Hand-over after the visit, for the design office.

The customer welds pipe and flanges on a turning positioner, with the welder holding the torch. Arms tire and the bead wanders. They want a small hand-operated welding column and boom on a rail trolley, to stand beside the positioner and hold the torch. We expect to sell 100 a year. Price: lower middle, well under any motorised machine.

What it must do:
- Carry 30 kg in all at the boom's end. A torch with its hose is up to 5 kg; its barrel is 18 mm in diameter and must be insulated from the machine.
- Move the torch at least 600 mm up and down and 600 mm in and out. The lowest joint is 450 mm above the floor, the furthest 900 mm from the column's centre.
- Roll at least 500 mm on a track no longer than 1.1 m. Turn all the way round and lock at any angle.
- Fine setting of at least 60 mm, up and across. The torch tilts at least 45° either way from plumb.
- One person, no power supply, no more than 50 N of hand effort for any travel. Everything stays where it is left, hands off.
- Hanging the full load on lowers the boom's end by 3 mm at most.
- No taller than 1.8 m, and no more than 200 kg with its track.
- Stand on a flat floor without anchors, fully loaded, anywhere on the track.

It works indoors among spatter and grinding dust, and is reset several times a shift.

Our shop and its suppliers cover what any maker of welding equipment has: casting, forging, moulding, extrusion, gear cutting, turning, milling, grinding, sheet metal, welding, plating, painting and the usual catalogue parts.

**Design reasoning**

**What the load does to the machine**

The worst case is 30 kg (294 N) on the tip bracket with the boom fully out, 912 mm from the column. The boom adds about 21 kg, centred 379 mm out. Together: 294 × 0.912 + 206 × 0.379 = 346 Nm on everything below. I estimate 148 kg for the machine and 24 kg for its track.

**Design decisions**

1. **Keeping it upright: hold the trolley down, don't ballast it.** Fully loaded, 178 kg has its centre about 217 mm from the column. Across the track that is inside the rails (250 mm). Along the track it is past the axle (122 mm). Ballast to bring it back would be 178 × 217/122 − 178 = 139 kg, which breaks the mass limit. Instead a cam follower behind each wheel runs under the rail head. The trailing pair takes 178 × 9.81 × (217 − 122)/244 = 680 N, and the track becomes the machine's foot. Shims set a 0.3 mm gap.

2. **Track and trolley.** Two 1,090 mm light rails, 500 mm apart, are joined by three hexagon ties. Four flanged wheels run on sealed 6204 bearings. The deck is welded from flat bar and plate, then milled, so that the axle seats are true. Each axle is two halves in one seat, to suit the lathe. Two handwheels draw shoes up under the rail heads as brakes. Polyurethane buffers leave 510 mm of travel.

3. **Turning the column: one crossed-roller ring.** Two ordinary bearings 60 mm apart would each see 346/0.06 = 5.8 kN, need a deep housing and add play. An 80 × 165 × 22 mm ring takes the moment in 22 mm of height. Its static rating is tens of kilonewtons, against 2 × 346/0.124 = 5.6 kN. Two M8 screws pass through 88° slots in the disc and clamp it to the bearing pot's rim. The rim has six holes 60° apart, so moving the screws on reaches every angle. The disc runs 0.2 mm clear of the rim, so it is ground, and the pot's depth and hub's thickness are held to ±0.02 mm.

4. **Column and boom sized by sag.** The boom is 76.2 × 44.45 × 5 mm tube. Loaded 796 mm beyond its front roller, with 232 mm between rollers, it bends 294 × 796² × 1,028/(3 × 206,000 × 740,000) = 0.4 mm. The column, 101.6 mm square with a 5 mm wall, adds about 0.4 mm at the tip.

5. **Guiding in spatter: V rollers on hexagon bar.** The boom's front roller carries 294 × 1,028/232 + 206 × 495/232 = 1.74 kN and the rear one 1.24 kN. Sliding pads at a friction of 0.15 would drag 450 N, or about 160 N at the crank. Ball rails need machined seats along the tube, and their seals would work in grit. Grooved 42CrMo4 rollers run on two faces of 25.4 mm chromed C45 hexagon, which needs no machining beyond sawing and counterboring. The same rail and roller serve column and boom. A 990 mm rail covers the boom's 232 mm roller spacing plus 700 mm of stroke. Column rollers, 180 mm apart, see 346/0.18 = 1.9 kN, shared by two sealed 6003 bearings rated about 3 kN static each. Eccentric studs set the column rollers; jack screws set the boom's upper ones.

6. **Lifting: worm gear, chain and part counterweight.** Saddle, boom and load come to about 70 kg. Balancing all of it with 76.2 mm square steel would take a bar over 1.5 m long, inside a 1,163 mm column. A lifting screw would leave a long thread open to spatter. I use a bought 50:1 self-locking worm reducer with a 14-tooth sprocket for size 50 chain, and a 14 kg weight that keeps the far strand tight. The sprocket needs (70 − 14) × 9.81 × 0.0357 = 20 Nm. At 35% efficiency that is 1.1 Nm at the wheel, about 20 N on the grip. A keeper stops a slack chain climbing the teeth.

7. **Feeding and holding the boom.** A module 2, 20-tooth pinion under a rack moves the boom 126 mm a turn. Rollers alone would let it drift, so a sprung acetal lever shoe presses the upper rail with 340 N, for about 80 N of drag. The crank then needs 80 × 0.020 = 1.6 Nm, or 29 N on the grip, before the rollers' own drag.

8. **Torch head.** Two identical dovetail slides, crossed, give 75 mm each at 1.5 mm a turn. They are milled 6061 with brass gibs and nuts. The drop arm tilts on a pivot with a friction washer. With the arm level, 5 kg at the nozzle gives 49 × 0.309 = 15.1 Nm, and about 16.4 Nm with the arm's own weight. With 150 N on the clamp lever I expect 19 to 26 Nm. Acetal jaws insulate the torch. A heavier head replaces the slides on the tip bracket.

9. **Hoses and cables.** The machine has none of its own. Tapped holes in the arm take a hose clip, and those in the boom caps a wire feeder.

**How 100 a year are made**

- Patterns and dies would not pay. Bars and tubes are sawn; plates are laser cut.
- The saddle housing is laser cut and bent; its lower pin holes are reamed in line after bending. Its pins clamp against one wall only, so the bent depth does not matter.
- Wheels, rollers, pins, hub and pot are turned. The rack is milled and the pinion hobbed.
- Most weldments are painted, with threads and seats masked.
- Bought: rails, bearings, reducer, chain, cam followers, buffers, handwheels, knobs and clamp lever.

**Order of assembly and service**

1. Bolt ties between the rails; build the trolley, roll it on from one end, fit the stops.
2. Bolt on the base, then pot, ring, hub, disc and lock screws.
3. Build the saddle with its eight rollers. Screw the guide rails to the column. From below, slide the saddle onto them and the counterweight into the column, then add the lower stop and feet.
4. Stand the column on the disc; fit reducer, chain, keeper and cover.
5. Slide in the boom; fit its rear stop, drag shoe and pinion, and set the mesh on the pinion housing's slots.
6. Fit bracket, slides, arm and jaws; set rollers and gibs.

To change the chain, take off the cover, keeper and lift stop and crank the weight's lug up through the top plate. A rod through the lug parks it there. Prop the saddle before the chain comes off.

**Check against the brief**

- 30 kg at the boom, 5 kg torch: to be tested with a proof load. Rollers, swivel ring and chain hold by calculation, with the load's centre at the bracket's face.
- 18 mm barrel, insulated: met cold, by an 18 mm bore with 7.5 mm of acetal behind it. The barrel's heat at the jaws is to be measured; above about 100 °C they must be phenolic.
- Lift and reach, 600 mm each: met, 700 mm each.
- Lowest joint 450 mm, furthest 900 mm: met, 373 mm and 1,017 mm.
- Roll 500 mm, track under 1.1 m: met, 510 mm on 1,090 mm.
- Full turn, lock anywhere: met, but beyond 88° the lock screws must be moved, and for a full turn the stop plate on the base must be lowered.
- Fine setting of 60 mm, tilt of 45°: met, 75 mm on each slide and 90° either side.
- No power supply: met, every axis is worked by hand.
- One person, 50 N effort: to be tested. The cranks need about 20 and 29 N before the rollers' drag; pushing the trolley and swinging the column are not worked out, and must be before release. Locking the tilt takes 150 N, but that is a clamp, not a travel.
- Stays put: lift met by the worm, which at 35% efficiency (under 50%) can't run back, and the slides by their screws' 3° lead; trolley and column only once their brakes and lock screws are tight. The boom has drag but no lock, so a push above 80 N moves it. Tilt grip is to be tested, as its margin is small.
- Sag of 3 mm: to be tested. Tubes give 0.8 mm and the hold-down gap 0.3/244 × 790 = 1.0 mm, before bearings and joints.
- 1.8 m high: met as drawn, 1,624 mm over the lift crank; to be checked again with the load arrester.
- 200 kg: met by estimate, 148 kg plus 24 kg of track.
- Free standing: met at rest. At the buffers the common centre lies 178 × 472/202 = 416 mm from mid track, 129 mm inside the rails' ends. In motion: to be tested, as the margin is small. Rails of 1,000 mm with 600 mm of travel would put the centre 178 × 517/200 = 460 mm out, only 40 mm inside the ends, and a fully loaded bump above roughly 0.2 m/s could tip the machine. So the rails are 1,090 mm long and the stops leave 510 mm, both within the brief, with the end ties outside the stops. That raises the tipping speed to about 0.2 × 129/40 = 0.6 m/s, against √(2 × 50 × 0.51/178) = 0.54 m/s from a 50 N push over the whole run. By the same sum a 70 N shove gives 0.63 m/s and could still tip it, so a plate beside the lift crank tells the user to crank the boom in before rolling, which brings the centre back 51 × 700/178 = 201 mm. A plate stops no shove, so this stays open: a catch that keeps the trolley braked while the boom is out, or a damped buffer, must be worked out. Before release the machine must pass loaded bump tests: boom out at 50 N, boom in with harder shoves.
- Spatter, dust, several resets a shift: not shown. The ball bearings are sealed, but chain, rack and slide screws are open. Their wear must be tested over a life to be asked of the customer, and covers added if it is too fast.
- Price: not costed; parts and labour must be priced before release.

One more trade-off is mine: full lift takes 157 turns of the crank. Catching the load if the lift drive fails is missed, and no trade-off: the model has no fall arrester yet. The chain carries 687 N against a breaking load above 20 kN. Its two M5 anchor screws stand off the chain's line and see 687 × 14.0/6.35/2 = 757 N each, where such a screw holds over 8 kN. I rely on those margins for chain and screws, but they don't cover the reducer, which alone holds the unbalanced 56 kg over the welder's hands. Before release, a bought load arrester must tie the saddle to the top plate on a line of its own; its place, its height under the 1.8 m limit and how far the torch drops before it locks have to be worked out.

design.py (build123d, millimetres) builds the pieces and their assembly, and ends with product, the parts list, where each made piece names the folder of its shop programs. Its other words: bodies: what moves as one, the first standing still; joins: how the copies of a body hold; joints: a tree, each at 0 in the pose drawn; stops: copies that meet at the end of a range; couples: gears, screws, belts and cables; springs: their two ends; order: each copy with the way it comes from, and how far; show: about six seconds of the product at work; in_place: wound, tied or threaded where it sits; carries: the load of its use; yearly: how many are made in a year; spec: the ratings, loads, sizes and flows of such a product; tools: tool points with their payload; unit: two parts of one bought reducer or screw; tolerances: datums, sizes and fits that matter, by piece. Part 1 of 4:

FILE: design.py
"""Hand-operated welding column and boom (BS-106M) on a rail trolley. X along the boom, Y along the track."""

from math import acos, atan2, cos, degrees, hypot, pi, radians, sin, tan

from build123d import *


# ---------------------------------------------------------------- standard sizes
CLEAR = {4: 4.5, 5: 5.5, 6: 6.6, 8: 9, 10: 11}  # ISO 273 clearance holes
COUNTERBORE = {5: (9.5, 5.5), 6: (11, 6.5), 8: (14, 9)}  # diameter, depth
PITCH = {4: 0.7, 5: 0.8, 6: 1, 8: 1.25, 10: 1.5, 16: 2}  # ISO 261
CAP_HEAD = {4: (7, 3), 5: (8.5, 4), 6: (10, 5), 8: (13, 6), 10: (16, 8)}  # ISO 4762: head, key
HEX_HEAD = {4: (7, 2.8, 3.2), 5: (8, 3.5, 4.7), 6: (10, 4, 5.2), 8: (13, 5.3, 6.8), 10: (16, 6.4, 8.4)}  # ISO 4017, 4032: flats, head, nut
WASHER = {4: (4.3, 9, 0.8), 6: (6.4, 12, 1.6), 8: (8.4, 16, 1.6), 10: (10.5, 20, 2)}  # ISO 7089
HARD_WASHER, LEVER_WASHER = (10.5, 22, 3), (8.4, 23, 4)  # hardened; the second to DIN 6340
SMALL_WASHER, KNOB_WASHER = (10.5, 18, 1.6), (4.3, 12, 1.6)  # ISO 7092, DIN 7349
SUNK_HEAD = 2.24  # ISO 10642 head, in diameters
WHEEL_BEARING, ROLLER_BEARING, PINION_BEARING = (20, 47, 14), (17, 35, 10), (15, 32, 9)  # 6204, 6003, 6002
LEAD_IN, BOND_GAP = 0.5, 0.03
SEAT_GRIP = 0.02  # the seats of outer rings are N7; each pair of bearings is shut in between shoulders

# ---------------------------------------------------------------- track
TRACK_LENGTH, TRACK_Y, RAIL_X = 1090, -5, 250
RAIL_H, RAIL_FOOT, RAIL_HEAD, RAIL_WEB = 63.5, 63.5, 32.1, 5.9  # GB/T 11264 light rail, 9 kg/m
RAIL_TOE, RAIL_CHIN, RAIL_SLOPE = 3, 49.7, 13
TIE_AF, TIE_Z, TIE_PITCH = 19.05, 21, 440  # the end ties lie outside the stops
TIE_LENGTH = 2 * RAIL_X - RAIL_WEB
TIE_HOLE_DEPTH = 19
WEB_X, CHIN_X = RAIL_X - RAIL_WEB / 2, RAIL_X - RAIL_HEAD / 2  # on the rail's inner side
TROLLEY_TRAVEL, TRACK_STOP_T, TRACK_STOP_SCREW_Z, TRACK_STOP_HOLE_DEPTH = 510, 12.7, (19, 37), 13
BUFFER_D, BUFFER_L, BUFFER_STUD_L, BUFFER_OFF, BUFFER_Z = 15, 15, 10, 23, 43  # off the web, and over the floor

# ---------------------------------------------------------------- trolley
WHEEL_D, WHEEL_W, FLANGE_D, FLANGE_W, WHEEL_X = 60, 62, 82, 9, 224
WHEEL_BORE, WHEEL_RECESS = 41, 3
AXLE_AF, AXLE_Y, AXLE_COLLAR_D, AXLE_COLLAR_L, JOURNAL_L = 25.4, 122, 25, 3, 64.5
AXLE_HEX_END, AXLE_END = WHEEL_X - AXLE_COLLAR_L, WHEEL_X + JOURNAL_L
AXLE_SEAT_W, AXLE_SEAT_DEPTH = 16, 1
AXLE_START = 0.1  # each axle is two halves that meet in one seat, since a whole one is too long for the lathe
AXLE_Z = RAIL_H + WHEEL_D / 2
AXLE_SCREW_X, HANGER_SCREW_X = 69, 203
CLIP_Z = WHEEL_W - WHEEL_RECESS + 0.1
AXLE_CLIP, CLIP_GROOVE_W = (19, 1.2, 4, 2.6), 1.3  # DIN 471, 20 mm shaft: groove, thickness, lug, back
HANGER_T, HANGER_IN, HANGER_OUT, HANGER_DOWEL_X = 15.88, -9, 18, 11  # from its screw
HANGER_TOE, HANGER_BOTTOM, HANGER_HOLE_DEPTH = 51, 35.5, 18  # the toe passes between wheel flange and ties
HANGER_SHIM_T, HANGER_DOWEL, DOWEL_HOLE_DEPTH = 0.76, (5, 16), 10  # the shim is picked to suit the batch of rail
HANGER_TOP = AXLE_Z - AXLE_AF / 2 - HANGER_SHIM_T
HOLD_DOWN_D, HOLD_DOWN_W, HOLD_DOWN_L, HOLD_DOWN_STUD, HOLD_DOWN_THREAD = 13, 9, 10, 13, 7.5  # CF 5 cam follower
HOLD_DOWN_GAP, HOLD_DOWN_INSET, HOLD_DOWN_HOLE_DEPTH = 0.3, 1, 17  # under the rail head, and in from its edge
TRACK_STOP_Y = TROLLEY_TRAVEL / 2 + AXLE_Y + HANGER_T / 2 + BUFFER_L + TRACK_STOP_T / 2
DECK_L, DECK_W, DECK_H, CROSS_BAR_W = 426, 280, 31.75, 44.45
SIDE_BAR_W, DECK_PLATE_T, CLIP_ROOM_W, CLIP_ROOM_DEPTH = 38.1, 4.76, 32, 4
SIDE_BAR_L = DECK_W - 2 * CROSS_BAR_W
DECK_Z = AXLE_Z + AXLE_AF / 2 - AXLE_SEAT_DEPTH
DECK_TOP = DECK_Z + DECK_H
BRAKE_X, BRAKE_D = 224, 16
BLOCK_IN, BLOCK_OUT, BLOCK_W, BLOCK_H, BLOCK_LIP = -29, 28.15, 88, 34.925, 10
BLOCK_STEP = DECK_L / 2 - BRAKE_X
BLOCK_TOP = DECK_TOP + BLOCK_LIP
BLOCK_BORE, BLOCK_PIN_HOLE, BLOCK_PIN_RECESS = 16.272, 10.7, 17  # the bore is a 41/64 inch drill's
SHOE_IN, SHOE_OUT, SHOE_L, SHOE_T = -20, 21.275, 70, 15.875
SHOE_NOSE = CHIN_X - BRAKE_X
SHOE_PIN_D, SHOE_PIN_L, SHOE_PIN_THREAD, SHOE_PIN_Y, SHOE_DROP = 10, 80, 13, 25, 2  # ISO 7379
BLOCK_RECESS_DEPTH = BLOCK_TOP - RAIL_CHIN - SHOE_PIN_L + SHOE_DROP
THRUST_WASHER = (16.2, 30, 1.5)
BRAKE_COLLAR_D, BRAKE_COLLAR_H, BRAKE_SHANK, BRAKE_THREAD = 28, 4, 116, 30
BRAKE_Z = BLOCK_TOP + THRUST_WASHER[2]
BRAKE_CLIP, BRAKE_GROOVE_W = (15.2, 1, 3.7, 2.2), 1.1  # DIN 471, 16 mm shaft
BRAKE_GROOVE_Z = -THRUST_WASHER[2] - BLOCK_H - BRAKE_GROOVE_W - 0.2

# ---------------------------------------------------------------- handwheels
HANDWHEEL_D, RIM_D, RIM_Z, HUB_D, HUB_L, HUB_BORE = 125, 14, 37, 40, 24, 12
RIM_R = (HANDWHEEL_D - RIM_D) / 2
SPOKES, FINGERS, FINGER_R, RIDGE = (0, 120, 240), (24, 48, 72, 96), 12, 3
GRIP_Z, GRIP_L, GRIP_THREAD = RIM_Z + 9, 52, 9
STUB_L = HUB_L - 0.5
HUB_KEY, SPROCKET_KEY = (4, 16, 2.5, 1.8), (5, 36, 3, 2.3)  # DIN 6885: width, length, depth in shaft and hub
HUB_WASHER, HUB_SCREW_HOLE = (4.3, 28, 2.5), 10

# ---------------------------------------------------------------- swivel
BASE_L, BASE_W, BASE_BOX, BASE_TOP, BASE_T, BASE_BEND = 360, 280, 270, 232, 7.94, 10
BASE_H = BASE_TOP - DECK_TOP
BASE_BOLT_X, BASE_BOLT_Y = 163, 108
APRON_H, APRON_T = 46, 6.35
RING_BORE, RING_D, RING_H, RING_SPLIT = 80, 165, 22, 124  # RU124X crossed-roller ring
RING_INNER_PCD, RING_OUTER_PCD, RING_SCREWS = 97, 148, 10
POT_FLANGE_H, POT_D, POT_DEPTH, POT_BORE, POT_PCD, POT_SCREWS = 8, 179, 24, 133.35, 195, 8
LOCK_RIM_D, LOCK_RIM_BORE, LOCK_RIM_FOOT, LOCK_RIM_T, LOCK_GAP, LOCK_HOLES = 258, 214, 224, 8, 0.2, 6  # the pot's rim, under the disc
DISC_D, DISC_T, DISC_TOP, EAR_SPAN, EAR_W, EAR_BLEND = 270, 9, 255, 360, 48, 20
DISC_Z = DISC_TOP - DISC_T
SWIVEL_HUB_D, SWIVEL_HUB_H, SWIVEL_HUB_BORE, SWIVEL_SPIGOT_D, SWIVEL_SPIGOT_H = 112, 3.5, 44, 60, 8
RING_TOP, LOCK_RIM_TOP = DISC_Z - SWIVEL_HUB_H, DISC_Z - LOCK_GAP - BASE_TOP
POT_SEAT = RING_TOP - RING_H - BASE_TOP
LOCK_GAP_BAND = 0.02  # plus or minus, on each turned size that sets the gap
LOCK_R, LOCK_ARC, LOCK_SCREW_L, INDEX_ANGLE, INDEX_HOLE = 120, 88, 20, 162, 8
LATCH_X, LATCH_Z, LATCH_W, LATCH_T, LATCH_BELOW, LATCH_ABOVE, LATCH_HOLES = -42, 217, 40, 6.35, 17, 43, 22
LATCH_DROP = 16
STRIP_H = 2 * (BASE_TOP - BASE_T - LATCH_Z)

# ---------------------------------------------------------------- column
COLUMN_W, COLUMN_WALL, COLUMN_R, COLUMN_TOP = 101.6, 5, 8, 1418
COLUMN_L = COLUMN_TOP - DISC_TOP
FOOT_L, FOOT_OUT, FOOT_UP, FOOT_T, FOOT_BEND, FOOT_HOLE, FOOT_Y = 100, 47, 42, 6.35, 8, 29, (-33, 0, 33)
NUT_PLATE_W, NUT_PLATE_T, NUT_PLATE_END = 22, 9.53, 9  # behind the tube walls that M8 screws pass
GUIDE_AF, GUIDE_L, GUIDE_PITCH, GUIDE_SCREWS = 25.4, 990, 190, 6
GUIDE_HOLES = [(k - (GUIDE_SCREWS - 1) / 2) * GUIDE_PITCH for k in range(GUIDE_SCREWS)]
GUIDE_Y, GUIDE_Z = -17, 918
LIFT_STOP_L, LIFT_STOP_LEG, LIFT_STOP_T, LIFT_STOP_HOLES, LIFT_STOP_DROP = 50, 34.925, 4.76, 28, 22

# ---------------------------------------------------------------- lift head
CHAIN_PITCH, CHAIN_ROLLER, CHAIN_INSIDE, CHAIN_PLATE_H, CHAIN_PLATE_T, CHAIN_PIN = 15.875, 10.16, 9.53, 15, 2, 5.08  # ANSI 50
SPROCKET_TEETH, SPROCKET_D, SPROCKET_T, SPROCKET_HUB_D, SPROCKET_L, SPROCKET_BORE = 14, 78, 8.7, 46, 40, 17
SPROCKET_SEAT, SPROCKET_SEAT_ANGLE, SPROCKET_FLANK, SPROCKET_SET_Z = 5.2, 124, 25, 33  # tooth gap to ISO 606
SPROCKET_R = CHAIN_PITCH / 2 / sin(pi / SPROCKET_TEETH)
HEAD_X, HEAD_Y, HEAD_L, HEAD_W, TOP_PLATE_T = -39, -26, 200, 162, 12.7
HEAD_Z = COLUMN_TOP + TOP_PLATE_T
CHAIN_WINDOW, CHAIN_HOLE, JACK_HOLE = (34, 26), (34, 24), 20
REDUCER_X, REDUCER_Y = -77, -SPROCKET_R
REDUCER_FOOT, REDUCER_HOLES, OUTPUT_H, WORM_H = (120, 140, 15), (95, 110), 80, 130  # WPS 50 worm reducer
OUTPUT_SHOULDER, OUTPUT_END, WORM_SHOULDER, WORM_END, REDUCER_RATIO = 55, 95, 75, 105, 50
WORM_HUB = WORM_END - STUB_L
TEETH_FROM, TEETH_TO = [x - REDUCER_X - OUTPUT_SHOULDER for x in (-SPROCKET_T / 2, SPROCKET_T / 2)]
SPROCKET_Z, WORM_Z = HEAD_Z + OUTPUT_H, HEAD_Z + WORM_H
FRONT_LINKS, INNER_LINKS = 27, 29
KEEPER_R, KEEPER_W, KEEPER_T, KEEPER_ARC, KEEPER_TOE, KEEPER_SCREW_Y = 45, 12, 12.7, 160, 86, (65, 78)  # from the sprocket's axis
COVER_T, COVER_BEND, COVER_H, COVER_Z = 1.52, 1.6, 196, COLUMN_TOP + 1.3
COVER_PLAY = 1  # at the back and on the right; the cover is screwed to the other two edges
COVER_L, COVER_W = HEAD_L + 2 * COVER_T + COVER_PLAY, HEAD_W + COVER_PLAY
COVER_X, COVER_Y = HEAD_X + COVER_PLAY / 2, HEAD_Y + COVER_PLAY / 2
COVER_SLOT_W, COVER_SLOT_H = 60, 160
COVER_SCREW_X, COVER_SCREW_Y, COVER_SCREW_Z = (-92, 4), (-64, 64), COLUMN_TOP + TOP_PLATE_T / 2
RATING_PLATE, RATING_Z, NAME_PLATE, NAME_Z, LABEL_T = (100, 48), 1468, (182, 57), 1022, 0.91
WARNING_PLATE, WARNING_X, WARNING_Z = (64, 90), 26, 1500  # beside the lift crank
LIFT_GRIP_ANGLE, BOOM_GRIP_ANGLE = 82, 27

# ---------------------------------------------------------------- saddle
BOOM_Y, BOOM_Z = -120, 946
SADDLE_L, SADDLE_H, SADDLE_DEPTH, SADDLE_LIP, SADDLE_T, SADDLE_BEND = 292, 240, 100, 58, 6.35, 7
SADDLE_FRONT, SADDLE_BACK = BOOM_Y - SADDLE_DEPTH / 2, BOOM_Y + SADDLE_DEPTH / 2
SADDLE_TOP = BOOM_Z + SADDLE_H / 2
CARRIAGE_L, CARRIAGE_T, CARRIAGE_WINDOW = 210, 12.7, (100, 130, 10)
CARRIAGE_BACK = SADDLE_BACK + CARRIAGE_T
CARRIAGE_SCREWS = [(x, z) for z in (-88, 88) for x in (-63, -21, 21, 63)]
PIN_X, PIN_Z, PIN_FLOAT, COLLAR_D, COLLAR_L = 116, 80, 3, 28, 12
PIN_HOLE, PIN_SLOT, PIN_SPACER_D, PIN_SPIGOT_L, PIN_TAP_DEPTH = 20, 20.3, 24, 5, 14
SLEEVE_CAP, SLEEVE_GAP = 6, 2
SPACER_D, SPACER_BELLY, SPACER_L = 22, 25.4, 22
ROLLER_D, ROLLER_BORE = 52, 26
ROLLER_W = SPACER_L + 2 * ROLLER_BEARING[2]
BOOM_H, BOOM_W, BOOM_WALL, BOOM_R = 76.2, 44.45, 5, 8
ROLLER_STAND = PIN_Z - BOOM_H / 2 - GUIDE_AF  # from a rail's outer flat to the roller's axis
ROLLER_ROOT = ROLLER_STAND - 0.5
STUD_X, STUD_Z = COLUMN_W / 2 + GUIDE_AF + ROLLER_STAND, 90
STUD_AF, STUD_THROW, STUD_HOLE = 25.4, 1, 10.2
STUD_BASE = GUIDE_Y - ROLLER_W / 2 - CARRIAGE_BACK
JACK_BAR, JACK_BAR_L, JACK_BAR_SCREWS = 19.05, 132, 60
JACK_SPAN = SADDLE_DEPTH + COLLAR_L
STOP_BOLT, DRAG_SCREW = (122, -28), (-113, 34)  # from the middle of the housing's face
REAR_STOP_BOLT_X = -93
WALL_Y = SADDLE_T - SADDLE_DEPTH / 2  # the inside of the housing's face, from the boom's axis
DRAG_SCREW_L, DRAG_SHOE_T, DRAG_POCKET_D, DRAG_POCKET_FLOOR, DRAG_CLEAR = 10, 19.05, 10.5, 2.5, 1.3
DRAG_TAIL_Z, DRAG_NOSE_Z, DRAG_HEEL_Z = 27, (44, 53), (62, 65.5)
DRAG_WIRE, DRAG_SPRING_D, DRAG_COILS, DRAG_SPRING_FREE = 1.6, 9, 4.5, 18  # 150 N as fitted
DRAG_SPRING_Y = -BOOM_W / 2 - DRAG_CLEAR - DRAG_POCKET_FLOOR, DRAG_SCREW_L - SADDLE_DEPTH / 2
DRAG_SPRING_L = DRAG_SPRING_Y[0] - DRAG_SPRING_Y[1]
ANCHOR_L, ANCHOR_BASE, ANCHOR_FRONT, ANCHOR_BACK, ANCHOR_H = 54, 6, -10, 15.4, 25.4
ANCHOR_FORK, ANCHOR_GAP, ANCHOR_SCREWS = 23.812, 14, 39
CLEVIS_D, CLEVIS_L, CLEVIS_HOLE, CLEVIS_CLIP = 5, 27, 5.1, (4, 9, 0.7)  # DIN 6799 clip
CLEVIS_GROOVE_Z = -ANCHOR_FORK - 1.1
ANCHOR_SCREW_Y = SADDLE_BACK + CARRIAGE_T / 2 + 2 * SPROCKET_R
ANCHOR_PIN_H = SPROCKET_Z - FRONT_LINKS * CHAIN_PITCH - SADDLE_TOP
ANCHOR_HOLE_DEPTH = 13  # the screws hold on two diameters of thread
WEIGHT_W, WEIGHT_L, PAD_INSET = 76.2, 300, 35
LUG_T, LUG_H, LUG_FLOOR, LUG_PIN_H, PARK_HOLE, PARK_H = 19.05, 46, 29, 38, 6.5, 20
WEIGHT_TOP = SPROCKET_Z - INNER_LINKS * CHAIN_PITCH - LUG_PIN_H
PAD_D, PAD_H, PAD_OFFSET, PAD_STEM_D, PAD_STEM_L, PAD_HOLE_DEPTH = 20, 6, 24, 10, 10, 14

# ---------------------------------------------------------------- boom and its drive
MODULE, PINION_TEETH, PRESSURE_ANGLE, BACKLASH, PINION_W = 2, 20, 20, 0.15, 17
PINION_R, PINION_Z = MODULE * PINION_TEETH / 2, 935
PINION_Y = BOOM_Y - BOOM_W / 2 - 1.5
CARTRIDGE_D, CARTRIDGE_L, CARTRIDGE_FLANGE_D, CARTRIDGE_FLANGE_H, CARTRIDGE_PCD = 46, 37, 80, 10, 63
CARTRIDGE_SPIGOT, CARTRIDGE_BORE, PINION_SHOULDER_D, SHIM = 4.5, 27, 19, (12, 18, 1)
PINION_SHOULDER = PINION_Y - SADDLE_FRONT - CARTRIDGE_SPIGOT
PINION_FLOAT, MESH_SETTING = 0.2, 3  # end float; the length of the slots in which the mesh is set
PINION_STEP = PINION_Y - SADDLE_FRONT + CARTRIDGE_L + PINION_FLOAT
BOOM_REAR, BOOM_L, CAP_T, CAP_HOLE_PITCH = -386, 1050, 6.35, 25
BOOM_X, TUBE_L = BOOM_REAR + BOOM_L / 2, BOOM_L - 2 * CAP_T
BOOM_TOP, BOOM_FACE = BOOM_Z + BOOM_H / 2, BOOM_Y - BOOM_W / 2
BOOM_GUIDE_X = 112
RACK_W, RACK_H, RACK_TEETH, RACK_PITCH = 15.875, 19.05, 138, pi * MODULE
RACK_L, RACK_X, RACK_Z = RACK_TEETH * RACK_PITCH, 16.5 * RACK_PITCH, PINION_Z + PINION_R
RACK_HOLES, RACK_HOLE_H = [(k - 2.5) * 162 for k in range(6)], 10
STROKE, BOOM_OUT = 700, 240
BOOM_STOP_L, BOOM_STOP_H, BOOM_STOP_T, BOOM_STOP_HOLES = 31.75, 60, 11.112, 36
FRONT_STOP_X = STOP_BOLT[0] + 5 + STROKE - BOOM_OUT + BOOM_STOP_L / 2
REAR_STOP_X = REAR_STOP_BOLT_X - 5 - BOOM_OUT - BOOM_STOP_L / 2
LIFT_UP = COLUMN_TOP - SADDLE_TOP - JACK_BAR
LIFT_STOP_Z = SADDLE_TOP - SADDLE_H + LIFT_UP - STROKE

# ---------------------------------------------------------------- torch head
BRACKET_X, BRACKET_L, BRACKET_W, BRACKET_H, BRACKET_T = 610, 62, 70, 97, 7.94
CHEEK_T, CHEEK_TOP, BRACKET_SCREW_X = 4.76, 9, (12, 36)
CHEEK_L = BRACKET_L - BRACKET_T
SLIDE_X, SLIDE_Z, CROSS_Z = BRACKET_X + BRACKET_L, 1044, 1049
SLIDE_TRAVEL, SLIDER_L, SLIDE_W, SLIDE_H, SLIDE_PLATE, SCREW_H = 75, 50, 69.85, 38, 15, 19
SLIDE_L = SLIDE_TRAVEL + SLIDER_L
DOVETAIL_W, DOVETAIL_H, DOVETAIL_ANGLE, SLIDE_GAP = 50, 10, 60, 0.5
DOVETAIL_TOP, DOVETAIL_LEAN = SLIDE_PLATE + DOVETAIL_H, 1 / tan(radians(DOVETAIL_ANGLE))
SLIDER_UNDER, SLIDER_FLOOR = SLIDE_PLATE + 0.03, DOVETAIL_TOP + SLIDE_GAP
CHANNEL_W, CHANNEL_FLOOR = 18, 11
BACK_GROOVE_W, BACK_GROOVE_DEPTH, BACK_GROOVE_Y = 10, 2, 16
SLIDE_HOLE_PITCH, SLIDE_HOLES = 27, (24, -3, -30)
CROSS_Y = BOOM_Y + (SLIDE_HOLES[1] + SLIDE_HOLES[2]) / 2
GIB_T, GIB_H, GIB_PLAY, DOVETAIL_PLAY, GIB_SCREW_X, GIB_DIMPLE = 3.5, 10, 0.3, 0.04, (-16, 16), 4.3  # the dimples are to ISO 273, fine, for M4
GIB_Z = (SLIDER_UNDER + SLIDER_FLOOR) / 2
GIB_Y = DOVETAIL_W / 2 - (DOVETAIL_TOP - GIB_Z) * DOVETAIL_LEAN
GIB_SEAT = 2.2  # from the gib's running face to the floor of its dimples
NUT_D, NUT_H, NUT_STEM_D, NUT_STEM_L = 15, 14, 10, 10
END_PLATE_T, END_PLATE_R, END_SCREW_Y, END_SCREW_H, END_HOLE_DEPTH = 6.35, 14, 27, 7, 15
LEAD_D, JOURNAL_D, LEAD_FLOAT, LEAD_COLLAR_D, LEAD_COLLAR_L = 10, 8, 0.1, 12, 4
THRUST_FACE_D, THRUST_FACE_T, KNOB_BORE = 13, 5.5, 6
KNOB_D, KNOB_HUB_D, KNOB_L, KNOB_LOBES, KNOB_SET_Z, KNOB_FLAT = 58, 22, 33, 8, 9, 2.5
LEAD_SHOULDER = SLIDE_L / 2 + THRUST_FACE_T
KNOB_X = LEAD_SHOULDER + WASHER[6][2]
KNOB_HOLE_DEPTH = 13
PIVOT_D, PIVOT_H, PIVOT_STUD_D, PIVOT_STUD_L, PIVOT_HOLE_DEPTH, LEVER_SCREW_L = 50, 12, 16, 20, 24, 32
TILT_PIN_R, TILT_PIN_D, TILT_PIN_L, TILT_PIN_OUT, TILT_GROOVE_W, TILT_GROOVE_DEPTH = 20.5, 6, 16, 5, 6.2, 4
FRICTION_BORE, FRICTION_D, FRICTION_T = 16.2, 48, 1.5  # the washer between pivot and arm
ARM_W, ARM_T, ARM_ABOVE, ARM_DROP, ARM_HOLES, ARM_HOLE_DEPTH = 31.75, 25.4, 22, 187, (119, 142, 165), 14
ARM_X = SLIDE_X + 2 * SLIDE_H + PIVOT_H + FRICTION_T + ARM_W / 2
CLAMP_L, CLAMP_H, CLAMP_T, CLAMP_STUDS, CLAMP_SCREWS = 76, 31.75, 12.7, 58, 16
JAW_T, JAW_GAP, TORCH_D = 15, 3, 18
CLAMP_Z = CROSS_Z - ARM_DROP
CLAMP_Y = CROSS_Y - ARM_T / 2
TORCH_Y = CLAMP_Y - CLAMP_T - JAW_T - JAW_GAP / 2
TORCH_TIP, NOZZLE_L, INSULATOR_L, BARREL_L = 740, 56, 9, 189

X, Y, Z = Vector(1, 0, 0), Vector(0, 1, 0), Vector(0, 0, 1)
ON_BASE = (Align.CENTER, Align.CENTER, Align.MIN)
HANGING = (Align.CENTER, Align.CENTER, Align.MAX)


# ================================================================ shared features
def at(x=0, y=0, z=0, up=Z, along=None):
    """A place whose own Z points up and whose own X points along."""
    return Location(Plane((x, y, z), x_dir=along or (Y if abs(up.X) > 0.9 else X), z_dir=up))


def polar(r, angle):
    return r * cos(radians(angle)), r * sin(radians(angle))


def circle_of(pcd, count, start=0):
    return [polar(pcd / 2, start + 360 * k / count) for k in range(count)]


def pair(span):
    return -span / 2, span / 2


def outline(points, plane=Plane.XY):
    """A sketch through corners (u, v), or (u, v, radius) where they are rounded."""
    with BuildSketch(plane) as sketch:
        with BuildLine():
            Polyline(*[p[:2] for p in points], close=True)
        make_face()
        for u, v, radius in (p for p in points if len(p) == 3):
            fillet(sketch.vertices().sort_by_distance((u, v, 0))[0], radius)
    return sketch.sketch


def mirrored(half):
    """The corners of an outline that is symmetric about its v axis."""
    return [*half, *[(-p[0], *p[1:]) for p in reversed(half)]]


def chamfered(section):
    """Corners (diameter, z) of a turned section; a third number chamfers that corner."""
    corners = []
    for k, (d, z, *size) in enumerate(section):
        for other in (section[k - 1], section[(k + 1) % len(section)]) if size else ():
            share = size[0] / hypot((other[0] - d) / 2, other[1] - z)
            corners.append((d + (other[0] - d) * share, z + (other[1] - z) * share))
        if not size:
            corners.append((d, z))
    return corners


def half_section(section):
    return outline([(d / 2, z) for d, z in chamfered(section)], Plane.XZ)


def hexagon(flats, plane=Plane.XY):
    with BuildSketch(plane) as sketch:
        RegularPolygon(flats / 2, 6, major_radius=False)
    return sketch.sketch


def bores(places, d, depth):
    """Holes that go down from each place."""
    with BuildPart() as tool:
        with Locations(*places):
            Cylinder(d / 2, depth, align=HANGING)
    return tool.part


def counterbores(places, size, depth):
    with BuildPart() as tool:
        with Locations(*places):
            Cylinder(CLEAR[size] / 2, depth, align=HANGING)
            Cylinder(COUNTERBORE[size][0] / 2, COUNTERBORE[size][1], align=HANGING)
    return tool.part


def countersinks(places, size, depth):
    hole, head = CLEAR[size] / 2, SUNK_HEAD * size / 2
    with BuildPart() as tool:
        with Locations(*places):
            Cylinder(hole, depth, align=HANGING)
            Cone(hole, head, head - hole, align=HANGING)
    return tool.part


def key_seat(key, shaft_d, z):
    """Where a key lies in a shaft along Z, on its +X side."""
    return at(shaft_d / 2 - key[2], 0, z, X, Z)


# ================================================================ standard parts
def make_cap_screw(d, length):
    head, key = CAP_HEAD[d]
    with BuildPart() as screw:
        revolve(half_section([(0, -length), (d, -length, 0.5), (d, 0), (head, 0), (head, d, d / 10), (0, d)]), Axis.Z)
        extrude(hexagon(key, Plane.XY.offset(d)), -0.55 * d, mode=Mode.SUBTRACT)
    return screw.part


def make_sunk_screw(d, length):
    head = SUNK_HEAD * d
    with BuildPart() as screw:
        revolve(half_section([(0, -length), (d, -length, 0.5), (d, (d - head) / 2), (head, 0), (0, 0)]), Axis.Z)
        extrude(hexagon(CAP_HEAD[d][1] - 1), -0.44 * d, mode=Mode.SUBTRACT)
    return screw.part


def make_set_screw(d, length):
    with BuildPart() as screw:
        revolve(half_section([(0, -length), (d, -length, 0.5), (d, 0), (0, 0)]), Axis.Z)
        extrude(hexagon(d / 2), -0.6 * d, mode=Mode.SUBTRACT)
    return screw.part


def hex_head(flats, height):
    with BuildPart() as head:
        extrude(hexagon(flats), height)
        revolve(half_section([(0, 0), (1.16 * flats, 0, 0.07 * flats), (1.16 * flats, height, 0.07 * flats), (0, height)]), Axis.Z, mode=Mode.INTERSECT)
    return head.part


def make_hex_bolt(d, length):
    with BuildPart() as bolt:
        add(hex_head(*HEX_HEAD[d][:2]))
        revolve(half_section([(0, -length), (d, -length, 0.6), (d, 0), (0, 0)]), Axis.Z)
    return bolt.part


def make_nut(d):
    with BuildPart() as nut:
        add(hex_head(HEX_HEAD[d][0], HEX_HEAD[d][2]))
        Hole(d / 2)
    return nut.part


def make_wing_nut():
    with BuildPart() as nut:  # DIN 315 M6
        Cone(6, 4.8, 7.8, align=ON_BASE)
        extrude(outline(mirrored([(5, 2.8), (11.5, 7.5), (15.5, 14, 2), (10.5, 16, 2), (4, 7.8)]), Plane.XZ), 1.2, both=True)
        Hole(3)
    return nut.part


def make_washer(bore, d, thickness):
    with BuildPart() as washer:
        Cylinder(d / 2, thickness, align=ON_BASE)
        Hole(bore / 2)
    return washer.part


def make_dowel(d, length):
    with BuildPart() as dowel:
        revolve(half_section([(0, 0), (d, 0, d / 10), (d, length, d / 10), (0, length)]), Axis.Z)
    return dowel.part


def make_shoulder_screw():
    with BuildPart() as screw:
        revolve(half_section([(0, -SHOE_PIN_THREAD), (8, -SHOE_PIN_THREAD, 0.6), (8, 0), (SHOE_PIN_D, 0), (SHOE_PIN_D, SHOE_PIN_L), (16, SHOE_PIN_L),
                              (16, SHOE_PIN_L + 7, 0.8), (0, SHOE_PIN_L + 7)]), Axis.Z)
        extrude(hexagon(5, Plane.XY.offset(SHOE_PIN_L + 7)), -4.2, mode=Mode.SUBTRACT)
    return screw.part


def make_clevis_pin():
    with BuildPart() as pin:
        revolve(half_section([(0, -CLEVIS_L), (CLEVIS_D, -CLEVIS_L, LEAD_IN), (CLEVIS_D, 0), (8, 0), (8, 2, LEAD_IN), (0, 2)]), Axis.Z)
        add(at(z=CLEVIS_GROOVE_Z) * make_washer(*CLEVIS_CLIP[:2], CLEVIS_CLIP[2] + 0.05), mode=Mode.SUBTRACT)
    return pin.part


def make_e_clip(groove, d, thickness):
    with BuildPart() as clip:
        add(make_washer(groove, d, thickness))
        Box(d, 0.84 * groove, thickness, align=(Align.MIN, Align.CENTER, Align.MIN), mode=Mode.SUBTRACT)
    return clip.part


def make_circlip(groove, thickness, lug, back):
    """DIN 471, as it sits in its groove."""
    r = groove / 2
    with BuildPart() as clip:
        with BuildSketch():
            with Locations((-back / 4, 0)):
                Circle(r + 0.75 * back)
            with BuildSketch(mode=Mode.ADD):
                Circle(r + lug)
                Rectangle(2 * groove, 2.8 * lug, align=(Align.MIN, Align.CENTER), mode=Mode.INTERSECT)
            Circle(r, mode=Mode.SUBTRACT)
            Rectangle(groove, 0.8 * lug, align=(Align.MIN, Align.CENTER), mode=Mode.SUBTRACT)
            with Locations(*[(r + lug / 4, side * 0.9 * lug) for side in (-1, 1)]):
                Circle(lug / 4.4, mode=Mode.SUBTRACT)
        extrude(amount=thickness)
    return clip.part


def make_stud(d, length):
    with BuildPart() as stud:
        Cylinder(d / 2, length, align=HANGING)
    return stud.part


def make_key(key):
    with BuildPart() as bar:
        with BuildSketch():
            SlotOverall(key[1], key[0])
        extrude(amount=key[0])
    return bar.part


def make_inner_ring(bore, d, width):
    return make_washer(bore, bore + 0.32 * (d - bore), width)


def make_outer_ring(bore, d, width):
    return make_washer(bore + 0.32 * (d - bore) + 0.1, d, width)


# ================================================================ bought units
def make_track_rail():
    """+X is the outside of the track."""
    slope, web = tan(radians(RAIL_SLOPE)), RAIL_WEB / 2
    half = [(RAIL_FOOT / 2, 0), (RAIL_FOOT / 2, RAIL_TOE, 1.5), (web, RAIL_TOE + (RAIL_FOOT / 2 - web) * slope, 2),
            (web, RAIL_CHIN - (RAIL_HEAD / 2 - web) * slope, 2), (RAIL_HEAD / 2, RAIL_CHIN, 1.5), (RAIL_HEAD / 2, RAIL_H, 6.35)]
    with BuildPart() as rail:
        extrude(outline(mirrored(half), Plane.XZ), TRACK_LENGTH / 2, both=True)
        add(bores([at(web, k * TIE_PITCH, TIE_Z, X) for k in (-1, 0, 1)], CLEAR[10], RAIL_WEB), mode=Mode.SUBTRACT)
        add(countersinks([at(web, side * TRACK_STOP_Y, z, X) for side in (-1, 1) for z in TRACK_STOP_SCREW_Z], 6, RAIL_WEB), mode=Mode.SUBTRACT)
    return rail.part


def make_buffer():
    with BuildPart() as buffer:
        revolve(outline([(0, -BUFFER_STUD_L), (5 / 2, -BUFFER_STUD_L), (5 / 2, 0), (BUFFER_D / 2, 0), (BUFFER_D / 2, BUFFER_L, 1.5), (0, BUFFER_L)], Plane.XZ), Axis.Z)
    return buffer.part


HOLD_DOWN_RACE, HOLD_DOWN_SIDE = 8, (HOLD_DOWN_L - HOLD_DOWN_W) / 2


def make_hold_down_stud():
    flange, race = HOLD_DOWN_RACE + 2, HOLD_DOWN_RACE
    with BuildPart() as stud:
        revolve(half_section([(0, -HOLD_DOWN_STUD), (5, -HOLD_DOWN_STUD, LEAD_IN), (5, 0), (flange, 0), (flange, HOLD_DOWN_SIDE - 0.05), (race, HOLD_DOWN_SIDE - 0.05),
                              (race, HOLD_DOWN_L - HOLD_DOWN_SIDE + 0.05), (flange, HOLD_DOWN_L - HOLD_DOWN_SIDE + 0.05), (flange, HOLD_DOWN_L), (0, HOLD_DOWN_L)]), Axis.Z)
        extrude(hexagon(3, Plane.XY.offset(HOLD_DOWN_L)), -3, mode=Mode.SUBTRACT)
    return stud.part


def make_hold_down_roller():
    low, high = HOLD_DOWN_SIDE, HOLD_DOWN_SIDE + HOLD_DOWN_W
    with BuildPart() as roller:
        revolve(half_section([(HOLD_DOWN_RACE + 0.06, low), (HOLD_DOWN_D, low, 0.3), (HOLD_DOWN_D, high, 0.3), (HOLD_DOWN_RACE + 0.06, high)]), Axis.Z)
    return roller.part


def make_handwheel(crank=False):
    """Dished, with three flat spokes and finger ridges inside the rim."""
    with BuildPart() as wheel:
        with BuildSketch(Plane.XZ):
            with Locations((RIM_R - RIDGE / 2, RIM_Z)):
                SlotCenterToCenter(RIDGE, RIM_D)
        revolve(axis=Axis.Z)
        with Locations(*[(*polar(RIM_R - RIM_D / 2 - FINGER_R, spoke + a), RIM_Z) for spoke in SPOKES for a in FINGERS]):
            Cylinder(FINGER_R, 2 * RIM_D, mode=Mode.SUBTRACT)
        revolve(outline([(0, 0), (HUB_D / 2, 0, 2), (HUB_D / 2, HUB_L, 3), (0, HUB_L)], Plane.XZ), Axis.Z)
        for spoke in SPOKES:
            root, tip = Vector(*polar(14, spoke), HUB_L - 11), Vector(*polar(RIM_R - 1, spoke), RIM_Z)
            with BuildSketch(Plane(root, x_dir=Z, z_dir=polar(1, spoke))):
                RectangleRounded(9, 18, 3.5)
            extrude(amount=(tip - root).length, dir=(tip - root).normalized())
        if crank:
            with Locations((RIM_R, 0, GRIP_Z)):
                Cylinder(6, 8, align=HANGING)
                Cylinder(3, 12, align=HANGING, mode=Mode.SUBTRACT)
        Hole(HUB_BORE / 2)
        Box(HUB_BORE / 2 + HUB_KEY[3], HUB_KEY[0], HUB_L, align=(Align.MIN, Align.CENTER, Align.MIN), mode=Mode.SUBTRACT)
    return wheel.part


def make_grip_spindle():
    with BuildPart() as spindle:
        revolve(half_section([(0, -GRIP_THREAD), (6, -GRIP_THREAD, LEAD_IN), (6, 0), (10, 0), (10, 1.8), (6, 1.8), (6, GRIP_L - 4), (9, GRIP_L - 4), (9, GRIP_L, LEAD_IN), (0, GRIP_L)]), Axis.Z)
        extrude(hexagon(4, Plane.XY.offset(GRIP_L)), -3, mode=Mode.SUBTRACT)
    return spindle.part


def make_crank_grip():
    with BuildPart() as grip:
        revolve(outline([(3.05, 2), (6, 2), (6, 8), (8, GRIP_L, 3), (4.6, GRIP_L), (4.6, GRIP_L - 4.2), (3.05, GRIP_L - 4.2)], Plane.XZ), Axis.Z)
    return grip.part


def make_knob():
    with BuildPart() as knob:
        revolve(outline([(0, 0), (KNOB_HUB_D / 2, 0), (KNOB_HUB_D / 2, 20, 3), (KNOB_D / 2, 22, 4), (KNOB_D / 2, KNOB_L + 2, 4), (21, KNOB_L + 2, 2),
                         (18, KNOB_L - 3, 2), (11, KNOB_L - 3), (9, KNOB_L), (0, KNOB_L)], Plane.XZ), Axis.Z)
        with PolarLocations(KNOB_D / 2 + 6.5, KNOB_LOBES, 180 / KNOB_LOBES):
            Cylinder(9, 2 * KNOB_L, align=ON_BASE, mode=Mode.SUBTRACT)
        Hole(KNOB_BORE / 2)
        add(bores([at(KNOB_HUB_D / 2, 0, KNOB_SET_Z, X)], 4, KNOB_HUB_D / 2), mode=Mode.SUBTRACT)
    return knob.part


def make_clamp_lever():
    with BuildPart() as lever:
        revolve(half_section([(0, -LEVER_SCREW_L), (8, -LEVER_SCREW_L, 0.6), (8, 0), (14, 0), (14, 5), (18, 5), (17, 24, 2), (0, 24)]), Axis.Z)
        extrude(outline([(4, 12), (58, 27, 2), (58, 34, 2), (4, 22)], Plane.XZ), 4.5, both=True)
    return lever.part


def make_swivel_outer_ring():
    with BuildPart() as ring:
        revolve(half_section([(RING_SPLIT + 0.1, 0), (RING_D, 0, 1), (RING_D, RING_H, 1), (RING_SPLIT + 0.1, RING_H)]), Axis.Z)
        add(counterbores([at(x, y, RING_H) for x, y in circle_of(RING_OUTER_PCD, RING_SCREWS)], 5, RING_H), mode=Mode.SUBTRACT)
    return ring.part


def make_swivel_inner_ring():
    with BuildPart() as ring:
        revolve(half_section([(RING_BORE, 0, 1), (RING_SPLIT, 0), (RING_SPLIT, RING_H), (RING_BORE, RING_H, 1)]), Axis.Z)
        with PolarLocations(RING_INNER_PCD / 2, RING_SCREWS):
            Hole(5 / 2)
    return ring.part


def make_reducer_case():
    """Foot-mounted, worm on top along Y, output along X."""
    with BuildPart() as case:
        Box(*REDUCER_FOOT, align=ON_BASE)
        fillet(case.edges().filter_by(Axis.Z), 8)
        with GridLocations(*REDUCER_HOLES, 2, 2):
            Hole(CLEAR[10] / 2)
        Box(REDUCER_FOOT[0], 80, 9, align=ON_BASE, mode=Mode.SUBTRACT)
        for length, width, z0, z1 in ((64, 108, REDUCER_FOOT[2], 112), (68, 116, 36, 42), (56, 122, 102, 158), (8, 118, REDUCER_FOOT[2], 104)):
            with BuildSketch(Plane.XY.offset(z0)):
                RectangleRounded(length, width, min(10, length / 3))
            extrude(amount=z1 - z0)
        with Locations(at(0, 0, OUTPUT_H, X)):  # output covers and their screws
            Cylinder(41, 84)
            Cylinder(22, 104)
            with PolarLocations(33, 4, 45):
                Cylinder(5, 92)
        with Locations(at(0, 0, WORM_H, Y)):  # worm covers and their screws
            Cylinder(26, 132)
            Cylinder(14, 146)
            with PolarLocations(20.5, 4, 45):
                Cylinder(4, 138)
        with Locations(at(-16, -54, 62, -Y)):  # oil sight glass
            Cylinder(8, 10)
        with Locations((0, 0, 158)):  # breather
            Cylinder(8, 16, align=ON_BASE)
        with Locations(at(0, 0, OUTPUT_H, X)):
            Cylinder(45, 44.2, mode=Mode.SUBTRACT)
        with Locations(at(0, 0, WORM_H, Y)):
            Cylinder(18, 90.2, mode=Mode.SUBTRACT)
        add(bores([at(52, 0, OUTPUT_H, X)], 20.06, 95), mode=Mode.SUBTRACT)
        add(bores([at(0, -73, WORM_H, -Y)], 15.06, 136), mode=Mode.SUBTRACT)
    return case.part


def make_reducer_worm():
    with BuildPart() as worm:
        revolve(half_section([(0, -62), (15, -62), (15, -45), (22, -45), (22, 45), (15, 45), (15, WORM_SHOULDER), (HUB_BORE, WORM_SHOULDER),
                              (HUB_BORE, WORM_END, LEAD_IN), (0, WORM_END)]), Axis.Z)
        add(key_seat(HUB_KEY, HUB_BORE, WORM_HUB + HUB_L / 2) * make_key(HUB_KEY), mode=Mode.SUBTRACT)
        add(bores([at(z=WORM_END)], 4, HUB_SCREW_HOLE), mode=Mode.SUBTRACT)
    return worm.part


def make_reducer_wheel():
    with BuildPart() as wheel:
        revolve(half_section([(0, -42), (20, -42), (20, -22), (36, -22), (36, -10), (77, -10), (77, 10), (36, 10), (36, 22), (20, 22), (20, OUTPUT_SHOULDER),
                              (SPROCKET_BORE, OUTPUT_SHOULDER), (SPROCKET_BORE, OUTPUT_END, LEAD_IN), (0, OUTPUT_END)]), Axis.Z)
        add(key_seat(SPROCKET_KEY, SPROCKET_BORE, OUTPUT_SHOULDER + SPROCKET_L / 2) * make_key(SPROCKET_KEY), mode=Mode.SUBTRACT)
    return wheel.part


def chain_plate(height):
    with BuildPart() as plate:
        with BuildSketch():
            Rectangle(CHAIN_PITCH, 0.7 * height)
            with GridLocations(CHAIN_PITCH, 0, 2, 1):
                Circle(height / 2)
        extrude(amount=CHAIN_PLATE_T / 2, both=True)
    return plate.part


def make_chain():
    """From the saddle up over the sprocket (the origin) and down to the counterweight; Y is up."""
    pins = [Vector(-SPROCKET_R, -k * CHAIN_PITCH) for k in range(FRONT_LINKS, 0, -1)]
    pins += [Vector(polar(SPROCKET_R, 180 - 360 * k / SPROCKET_TEETH)) for k in range(SPROCKET_TEETH // 2 + 1)]
    pins += [Vector(SPROCKET_R, -k * CHAIN_PITCH) for k in range(1, INNER_LINKS + 1)]
    links = [at(*((a + b) / 2), along=b - a) for a, b in zip(pins, pins[1:])]
    with BuildPart() as chain:
        for layer, height in enumerate((CHAIN_PLATE_H, CHAIN_PLATE_H - 2)):  # inner plates, then outer plates
            for side in (-1, 1):
                with Locations(*[link * Pos(0, 0, side * (CHAIN_INSIDE / 2 + (layer + 0.5) * CHAIN_PLATE_T)) for link in links[layer::2]]):
                    add(chain_plate(height))
        with Locations(*pins):
            Cylinder(CHAIN_ROLLER / 2, CHAIN_INSIDE)
        with Locations(*pins[1:-1]):
            Cylinder(CHAIN_PIN / 2, CHAIN_INSIDE + 4 * CHAIN_PLATE_T + 3)
        with Locations(pins[0], pins[-1]):
            Hole(CHAIN_PIN / 2)
    return chain.part


def make_torch_barrel():
    with BuildPart() as barrel:
        revolve(half_section([(0, -55), (6, -55, 1.5), (6, -30), (12, -30), (12, 0), (TORCH_D, 0, 1), (TORCH_D, 16), (16, 17), (16, 20), (TORCH_D, 21), (TORCH_D, 144),
                              (13, 144), (13, BARREL_L, 1), (6, BARREL_L), (6, 160), (0, 160)]), Axis.Z)
        extrude(hexagon(17, Plane.XY.offset(144)), 11)
    return barrel.part


def make_torch_nozzle():
    with BuildPart() as nozzle:
        revolve(half_section([(13, 0), (15, 0), (18, 14), (18, NOZZLE_L), (12, NOZZLE_L), (12, 38), (15, 38), (15, 14)]), Axis.Z)
    return nozzle.part


# ================================================================ track and trolley
def make_track_tie():
    with BuildPart() as tie:
        extrude(hexagon(TIE_AF, Plane.YZ), TIE_LENGTH / 2, both=True)
        add(bores([at(side * TIE_LENGTH / 2, up=side * X) for side in (-1, 1)], 10, TIE_HOLE_DEPTH), mode=Mode.SUBTRACT)
    return tie.part


TRACK_STOP_TAPS = [at(0, 0, z, X) for z in TRACK_STOP_SCREW_Z]
BUFFER_SEAT = at(-BUFFER_OFF, TRACK_STOP_T / 2, BUFFER_Z, Y)


def track_stop_outline(plane=Plane.XZ):
    foot, shoulder = TRACK_STOP_SCREW_Z[0] - 7, TRACK_STOP_SCREW_Z[1] + 7
    inner, nose = -BUFFER_OFF - BUFFER_D / 2 - 0.5, BUFFER_D / 2 - BUFFER_OFF
    return outline([(0, foot), (0, shoulder), (CHIN_X - WEB_X, RAIL_CHIN - 3), (nose, HANGER_TOE, 2), (inner, HANGER_TOE, 5), (inner, HANGER_BOTTOM, 5), (nose - 3, foot, 3)], plane)


def make_track_stop():
    """X = 0 lies on the rail's web, under the head; Z = 0 is the floor."""
    with BuildPart() as stop:
        extrude(track_stop_outline(), TRACK_STOP_T / 2, both=True)
        add(bores(TRACK_STOP_TAPS, 6, TRACK_STOP_HOLE_DEPTH), mode=Mode.SUBTRACT)
        add(bores([BUFFER_SEAT], 5, TRACK_STOP_T), mode=Mode.SUBTRACT)
    return stop.part


DECK_SCREW_X = (*pair(2 * HANGER_SCREW_X), *pair(2 * AXLE_SCREW_X))


def make_deck_cross_bar():
    """The origin lies over the axle; +Y is the deck's outer edge."""
    with BuildPart() as bar:
        with Locations((0, DECK_W / 2 - CROSS_BAR_W / 2 - AXLE_Y)):
            Box(DECK_L, CROSS_BAR_W, DECK_H, align=HANGING)
        with Locations((0, 0, -DECK_H)):
            Box(DECK_L, AXLE_SEAT_W, AXLE_SEAT_DEPTH, align=ON_BASE, mode=Mode.SUBTRACT)
        add(counterbores([at(x) for x in DECK_SCREW_X], 8, DECK_H), mode=Mode.SUBTRACT)
        add(bores([at(side * BASE_BOLT_X, BASE_BOLT_Y - AXLE_Y) for side in (-1, 1)], 10, DECK_H), mode=Mode.SUBTRACT)
    return bar.part


def make_deck_side_bar():
    """The groove in its outer face, -Y, gives the brake screw's circlip and its pliers room."""
    with BuildPart() as bar:
        Box(SIDE_BAR_L, SIDE_BAR_W, DECK_H)
        with Locations((0, -SIDE_BAR_W / 2)):
            Box(CLIP_ROOM_W, 2 * CLIP_ROOM_DEPTH, DECK_H, mode=Mode.SUBTRACT)
    return bar.part

def make_deck_plate():
    with BuildPart() as plate:
        Box(DECK_L - 2 * SIDE_BAR_W, SIDE_BAR_L, DECK_PLATE_T, align=ON_BASE)
    return plate.part


def make_brake_block():
    with BuildPart() as block:
        extrude(outline([(BLOCK_IN, 0), (BLOCK_IN, -BLOCK_LIP), (BLOCK_STEP, -BLOCK_LIP), (BLOCK_STEP, -BLOCK_H), (BLOCK_OUT, -BLOCK_H), (BLOCK_OUT, 0)], Plane.XZ), BLOCK_W / 2, both=True)
        Hole(BLOCK_BORE / 2)
        with Locations((0, SHOE_PIN_Y)):
            CounterBoreHole(BLOCK_PIN_HOLE / 2, BLOCK_PIN_RECESS / 2, BLOCK_RECESS_DEPTH)
    return block.part


AXLE_TAP, AXLE_HOLE = [at(0, AXLE_AF / 2, z, Y) for z in (AXLE_SCREW_X, HANGER_SCREW_X)]
AXLE_DOWEL_HOLE = at(0, -AXLE_AF / 2, HANGER_SCREW_X + HANGER_DOWEL_X, -Y)
AXLE_JOURNAL = [(AXLE_COLLAR_D, AXLE_HEX_END), (AXLE_COLLAR_D, WHEEL_X), (WHEEL_BEARING[0], WHEEL_X), (WHEEL_BEARING[0], AXLE_END, 1), (0, AXLE_END)]


def make_axle():
    """Z runs out from the middle of the track."""
    with BuildPart() as axle:
        extrude(hexagon(AXLE_AF, Plane.XY.offset(AXLE_START)), AXLE_HEX_END - AXLE_START)
        revolve(half_section([(0, AXLE_HEX_END), *AXLE_JOURNAL]), Axis.Z)
        add(at(z=WHEEL_X + CLIP_Z) * make_washer(AXLE_CLIP[0], AXLE_COLLAR_D, CLIP_GROOVE_W), mode=Mode.SUBTRACT)
        add(bores([AXLE_TAP], 8, AXLE_AF), mode=Mode.SUBTRACT)
        add(bores([AXLE_HOLE], CLEAR[8], AXLE_AF), mode=Mode.SUBTRACT)
        add(bores([AXLE_DOWEL_HOLE], HANGER_DOWEL[0] + BOND_GAP, DOWEL_HOLE_DEPTH), mode=Mode.SUBTRACT)
    return axle.part


HANGER_CHIN = CHIN_X - HANGER_SCREW_X
# The hold-down roller's axis runs parallel to the underside of the rail head
HOLD_DOWN_SEAT = at(HANGER_CHIN, 0, RAIL_CHIN) * Rot(0, RAIL_SLOPE, 0) * at(HOLD_DOWN_INSET, 0, -HOLD_DOWN_GAP - HOLD_DOWN_D / 2, X, Z)
HANGER_TAP, HANGER_DOWEL_HOLE = at(z=HANGER_TOP), at(HANGER_DOWEL_X, 0, HANGER_TOP)


def hanger_outline(plane=Plane.XZ):
    seat, slope = HOLD_DOWN_SEAT.position, tan(radians(RAIL_SLOPE))
    face = [(seat.X + (z - seat.Z) * slope, z) for z in (HANGER_BOTTOM, RAIL_CHIN - 1.7)]
    return outline([(HANGER_IN, HANGER_TOP), (HANGER_IN, HANGER_TOP - HANGER_HOLE_DEPTH - 2, 10), (HANGER_DOWEL_X, HANGER_BOTTOM, 5), *face, (HANGER_CHIN - 6, HANGER_TOE),
                    (HANGER_OUT, HANGER_TOE, 3), (HANGER_OUT, HANGER_TOP)], plane)


def make_hanger():
    """It hangs under the axle, reaches round the wheel's flange to the rail and meets the track's buffers; Z = 0 is the floor."""
    with BuildPart() as hanger:
        extrude(hanger_outline(), HANGER_T / 2, both=True)
        add(bores([HANGER_TAP], 8, HANGER_HOLE_DEPTH), mode=Mode.SUBTRACT)
        add(bores([HANGER_DOWEL_HOLE], HANGER_DOWEL[0] - SEAT_GRIP, DOWEL_HOLE_DEPTH), mode=Mode.SUBTRACT)
        add(bores([HOLD_DOWN_SEAT], 5, HOLD_DOWN_HOLE_DEPTH), mode=Mode.SUBTRACT)
    return hanger.part


def make_hanger_shim():
    with BuildPart() as shim:
        with BuildSketch():
            with Locations(((HANGER_IN + HANGER_OUT) / 2, 0)):
                RectangleRounded(HANGER_OUT - HANGER_IN, HANGER_T, 1)
            Circle(CLEAR[8] / 2, mode=Mode.SUBTRACT)
            with Locations((HANGER_DOWEL_X, 0)):
                Circle(CLEAR[5] / 2, mode=Mode.SUBTRACT)
        extrude(amount=HANGER_SHIM_T)
    return shim.part


def bearing_bore(bearing, middle, z0, z1, recess=0):
    """Corners, from z1 down to z0, of a bore with a bearing seat at each end."""
    d, upper, lower = bearing[1] - SEAT_GRIP, z1 - recess - bearing[2], z0 + bearing[2]
    return [(d, z1, LEAD_IN), (d, upper), (middle, upper), (middle, lower), (d, lower), (d, z0, LEAD_IN)]


WHEEL_SECTION = [(FLANGE_D, 0, 1.5), (FLANGE_D, FLANGE_W, 2.5), (WHEEL_D, FLANGE_W), (WHEEL_D, WHEEL_W, 1.5), *bearing_bore(WHEEL_BEARING, WHEEL_BORE, 0, WHEEL_W, WHEEL_RECESS)]


def make_wheel():
    with BuildPart() as wheel:
        revolve(half_section(WHEEL_SECTION), Axis.Z)
    return wheel.part


STUB_D = HUB_BORE - 0.02
BRAKE_SCREW_SECTION = [(0, -BRAKE_SHANK), (BRAKE_D, -BRAKE_SHANK, 1.5), (BRAKE_D, 0), (BRAKE_COLLAR_D, 0, LEAD_IN), (BRAKE_COLLAR_D, BRAKE_COLLAR_H, LEAD_IN),
                       (STUB_D, BRAKE_COLLAR_H), (STUB_D, BRAKE_COLLAR_H + STUB_L, LEAD_IN), (0, BRAKE_COLLAR_H + STUB_L)]


def make_brake_screw():
    with BuildPart() as screw:
        revolve(half_section(BRAKE_SCREW_SECTION), Axis.Z)
        add(at(z=BRAKE_GROOVE_Z) * make_washer(BRAKE_CLIP[0], BRAKE_COLLAR_D, BRAKE_GROOVE_W), mode=Mode.SUBTRACT)
        add(key_seat(HUB_KEY, HUB_BORE, BRAKE_COLLAR_H + HUB_L / 2) * make_key(HUB_KEY), mode=Mode.SUBTRACT)
        add(bores([at(z=BRAKE_COLLAR_H + STUB_L)], 4, HUB_SCREW_HOLE), mode=Mode.SUBTRACT)
    return screw.part


def make_brake_shoe():
    """Its bevelled nose hooks under the rail head."""
    fall = (SHOE_OUT - SHOE_NOSE) * tan(radians(RAIL_SLOPE))
    with BuildPart() as shoe:
        extrude(outline([(SHOE_IN, 0), (SHOE_IN, -SHOE_T), (SHOE_OUT, -SHOE_T), (SHOE_OUT, -fall), (SHOE_NOSE, 0)], Plane.XZ), SHOE_L / 2, both=True)
        Hole(BRAKE_D / 2)
        with Locations((0, SHOE_PIN_Y)):
            Hole(8 / 2)
    return shoe.part


# ================================================================ swivel
def make_base():
    side, outer = BASE_BOX / 2, BASE_BEND + BASE_T
    half = [(side, BASE_H, outer), (side, BASE_T, BASE_BEND), (BASE_L / 2, BASE_T), (BASE_L / 2, 0), (side - BASE_T, 0, outer), (side - BASE_T, BASE_H - BASE_T, BASE_BEND)]
    with BuildPart() as base:
        extrude(outline(mirrored(half), Plane.XZ), BASE_W / 2, both=True)
        Hole(POT_D / 2 + 0.25)
        with PolarLocations(POT_PCD / 2, POT_SCREWS):
            Hole(6 / 2)
        with GridLocations(2 * BASE_BOLT_X, 2 * BASE_BOLT_Y, 2, 2):
            Hole(CLEAR[10] / 2)
    return base.part


def make_rear_apron():
    with BuildPart() as apron:
        extrude(outline(mirrored([(BASE_BOX / 2 - BASE_T, -APRON_H), (BASE_BOX / 2 - BASE_T, 0, BASE_BEND + 0.5)])), APRON_T, dir=Z)
    return apron.part


def make_front_apron():
    with BuildPart() as apron:
        add(make_rear_apron())
        with BuildSketch():  # slots in which the swivel stop drops
            with Locations(*[(LATCH_X + x, 0) for x in pair(LATCH_HOLES)]):
                SlotOverall(STRIP_H + 2 * LATCH_DROP + 6, CLEAR[6], rotation=90)
        extrude(amount=APRON_T, mode=Mode.SUBTRACT)
    return apron.part


POT_SECTION = [(POT_D, -POT_DEPTH, 1), (POT_D, 0), (LOCK_RIM_FOOT, 0), (LOCK_RIM_FOOT, LOCK_RIM_TOP - LOCK_RIM_T), (LOCK_RIM_D, LOCK_RIM_TOP - LOCK_RIM_T, LEAD_IN),
               (LOCK_RIM_D, LOCK_RIM_TOP, LEAD_IN), (LOCK_RIM_BORE, LOCK_RIM_TOP, LEAD_IN), (LOCK_RIM_BORE, POT_FLANGE_H), (RING_D, POT_FLANGE_H, 1), (RING_D, POT_SEAT),
               (POT_BORE, POT_SEAT), (POT_BORE, -POT_DEPTH)]
LOCK_TAPS = [at(x, y, LOCK_RIM_TOP) for x, y in circle_of(2 * LOCK_R, LOCK_HOLES)]
INDEX_HOLES = [at(x, y, LOCK_RIM_TOP) for x, y in circle_of(2 * LOCK_R, 2, INDEX_ANGLE)]
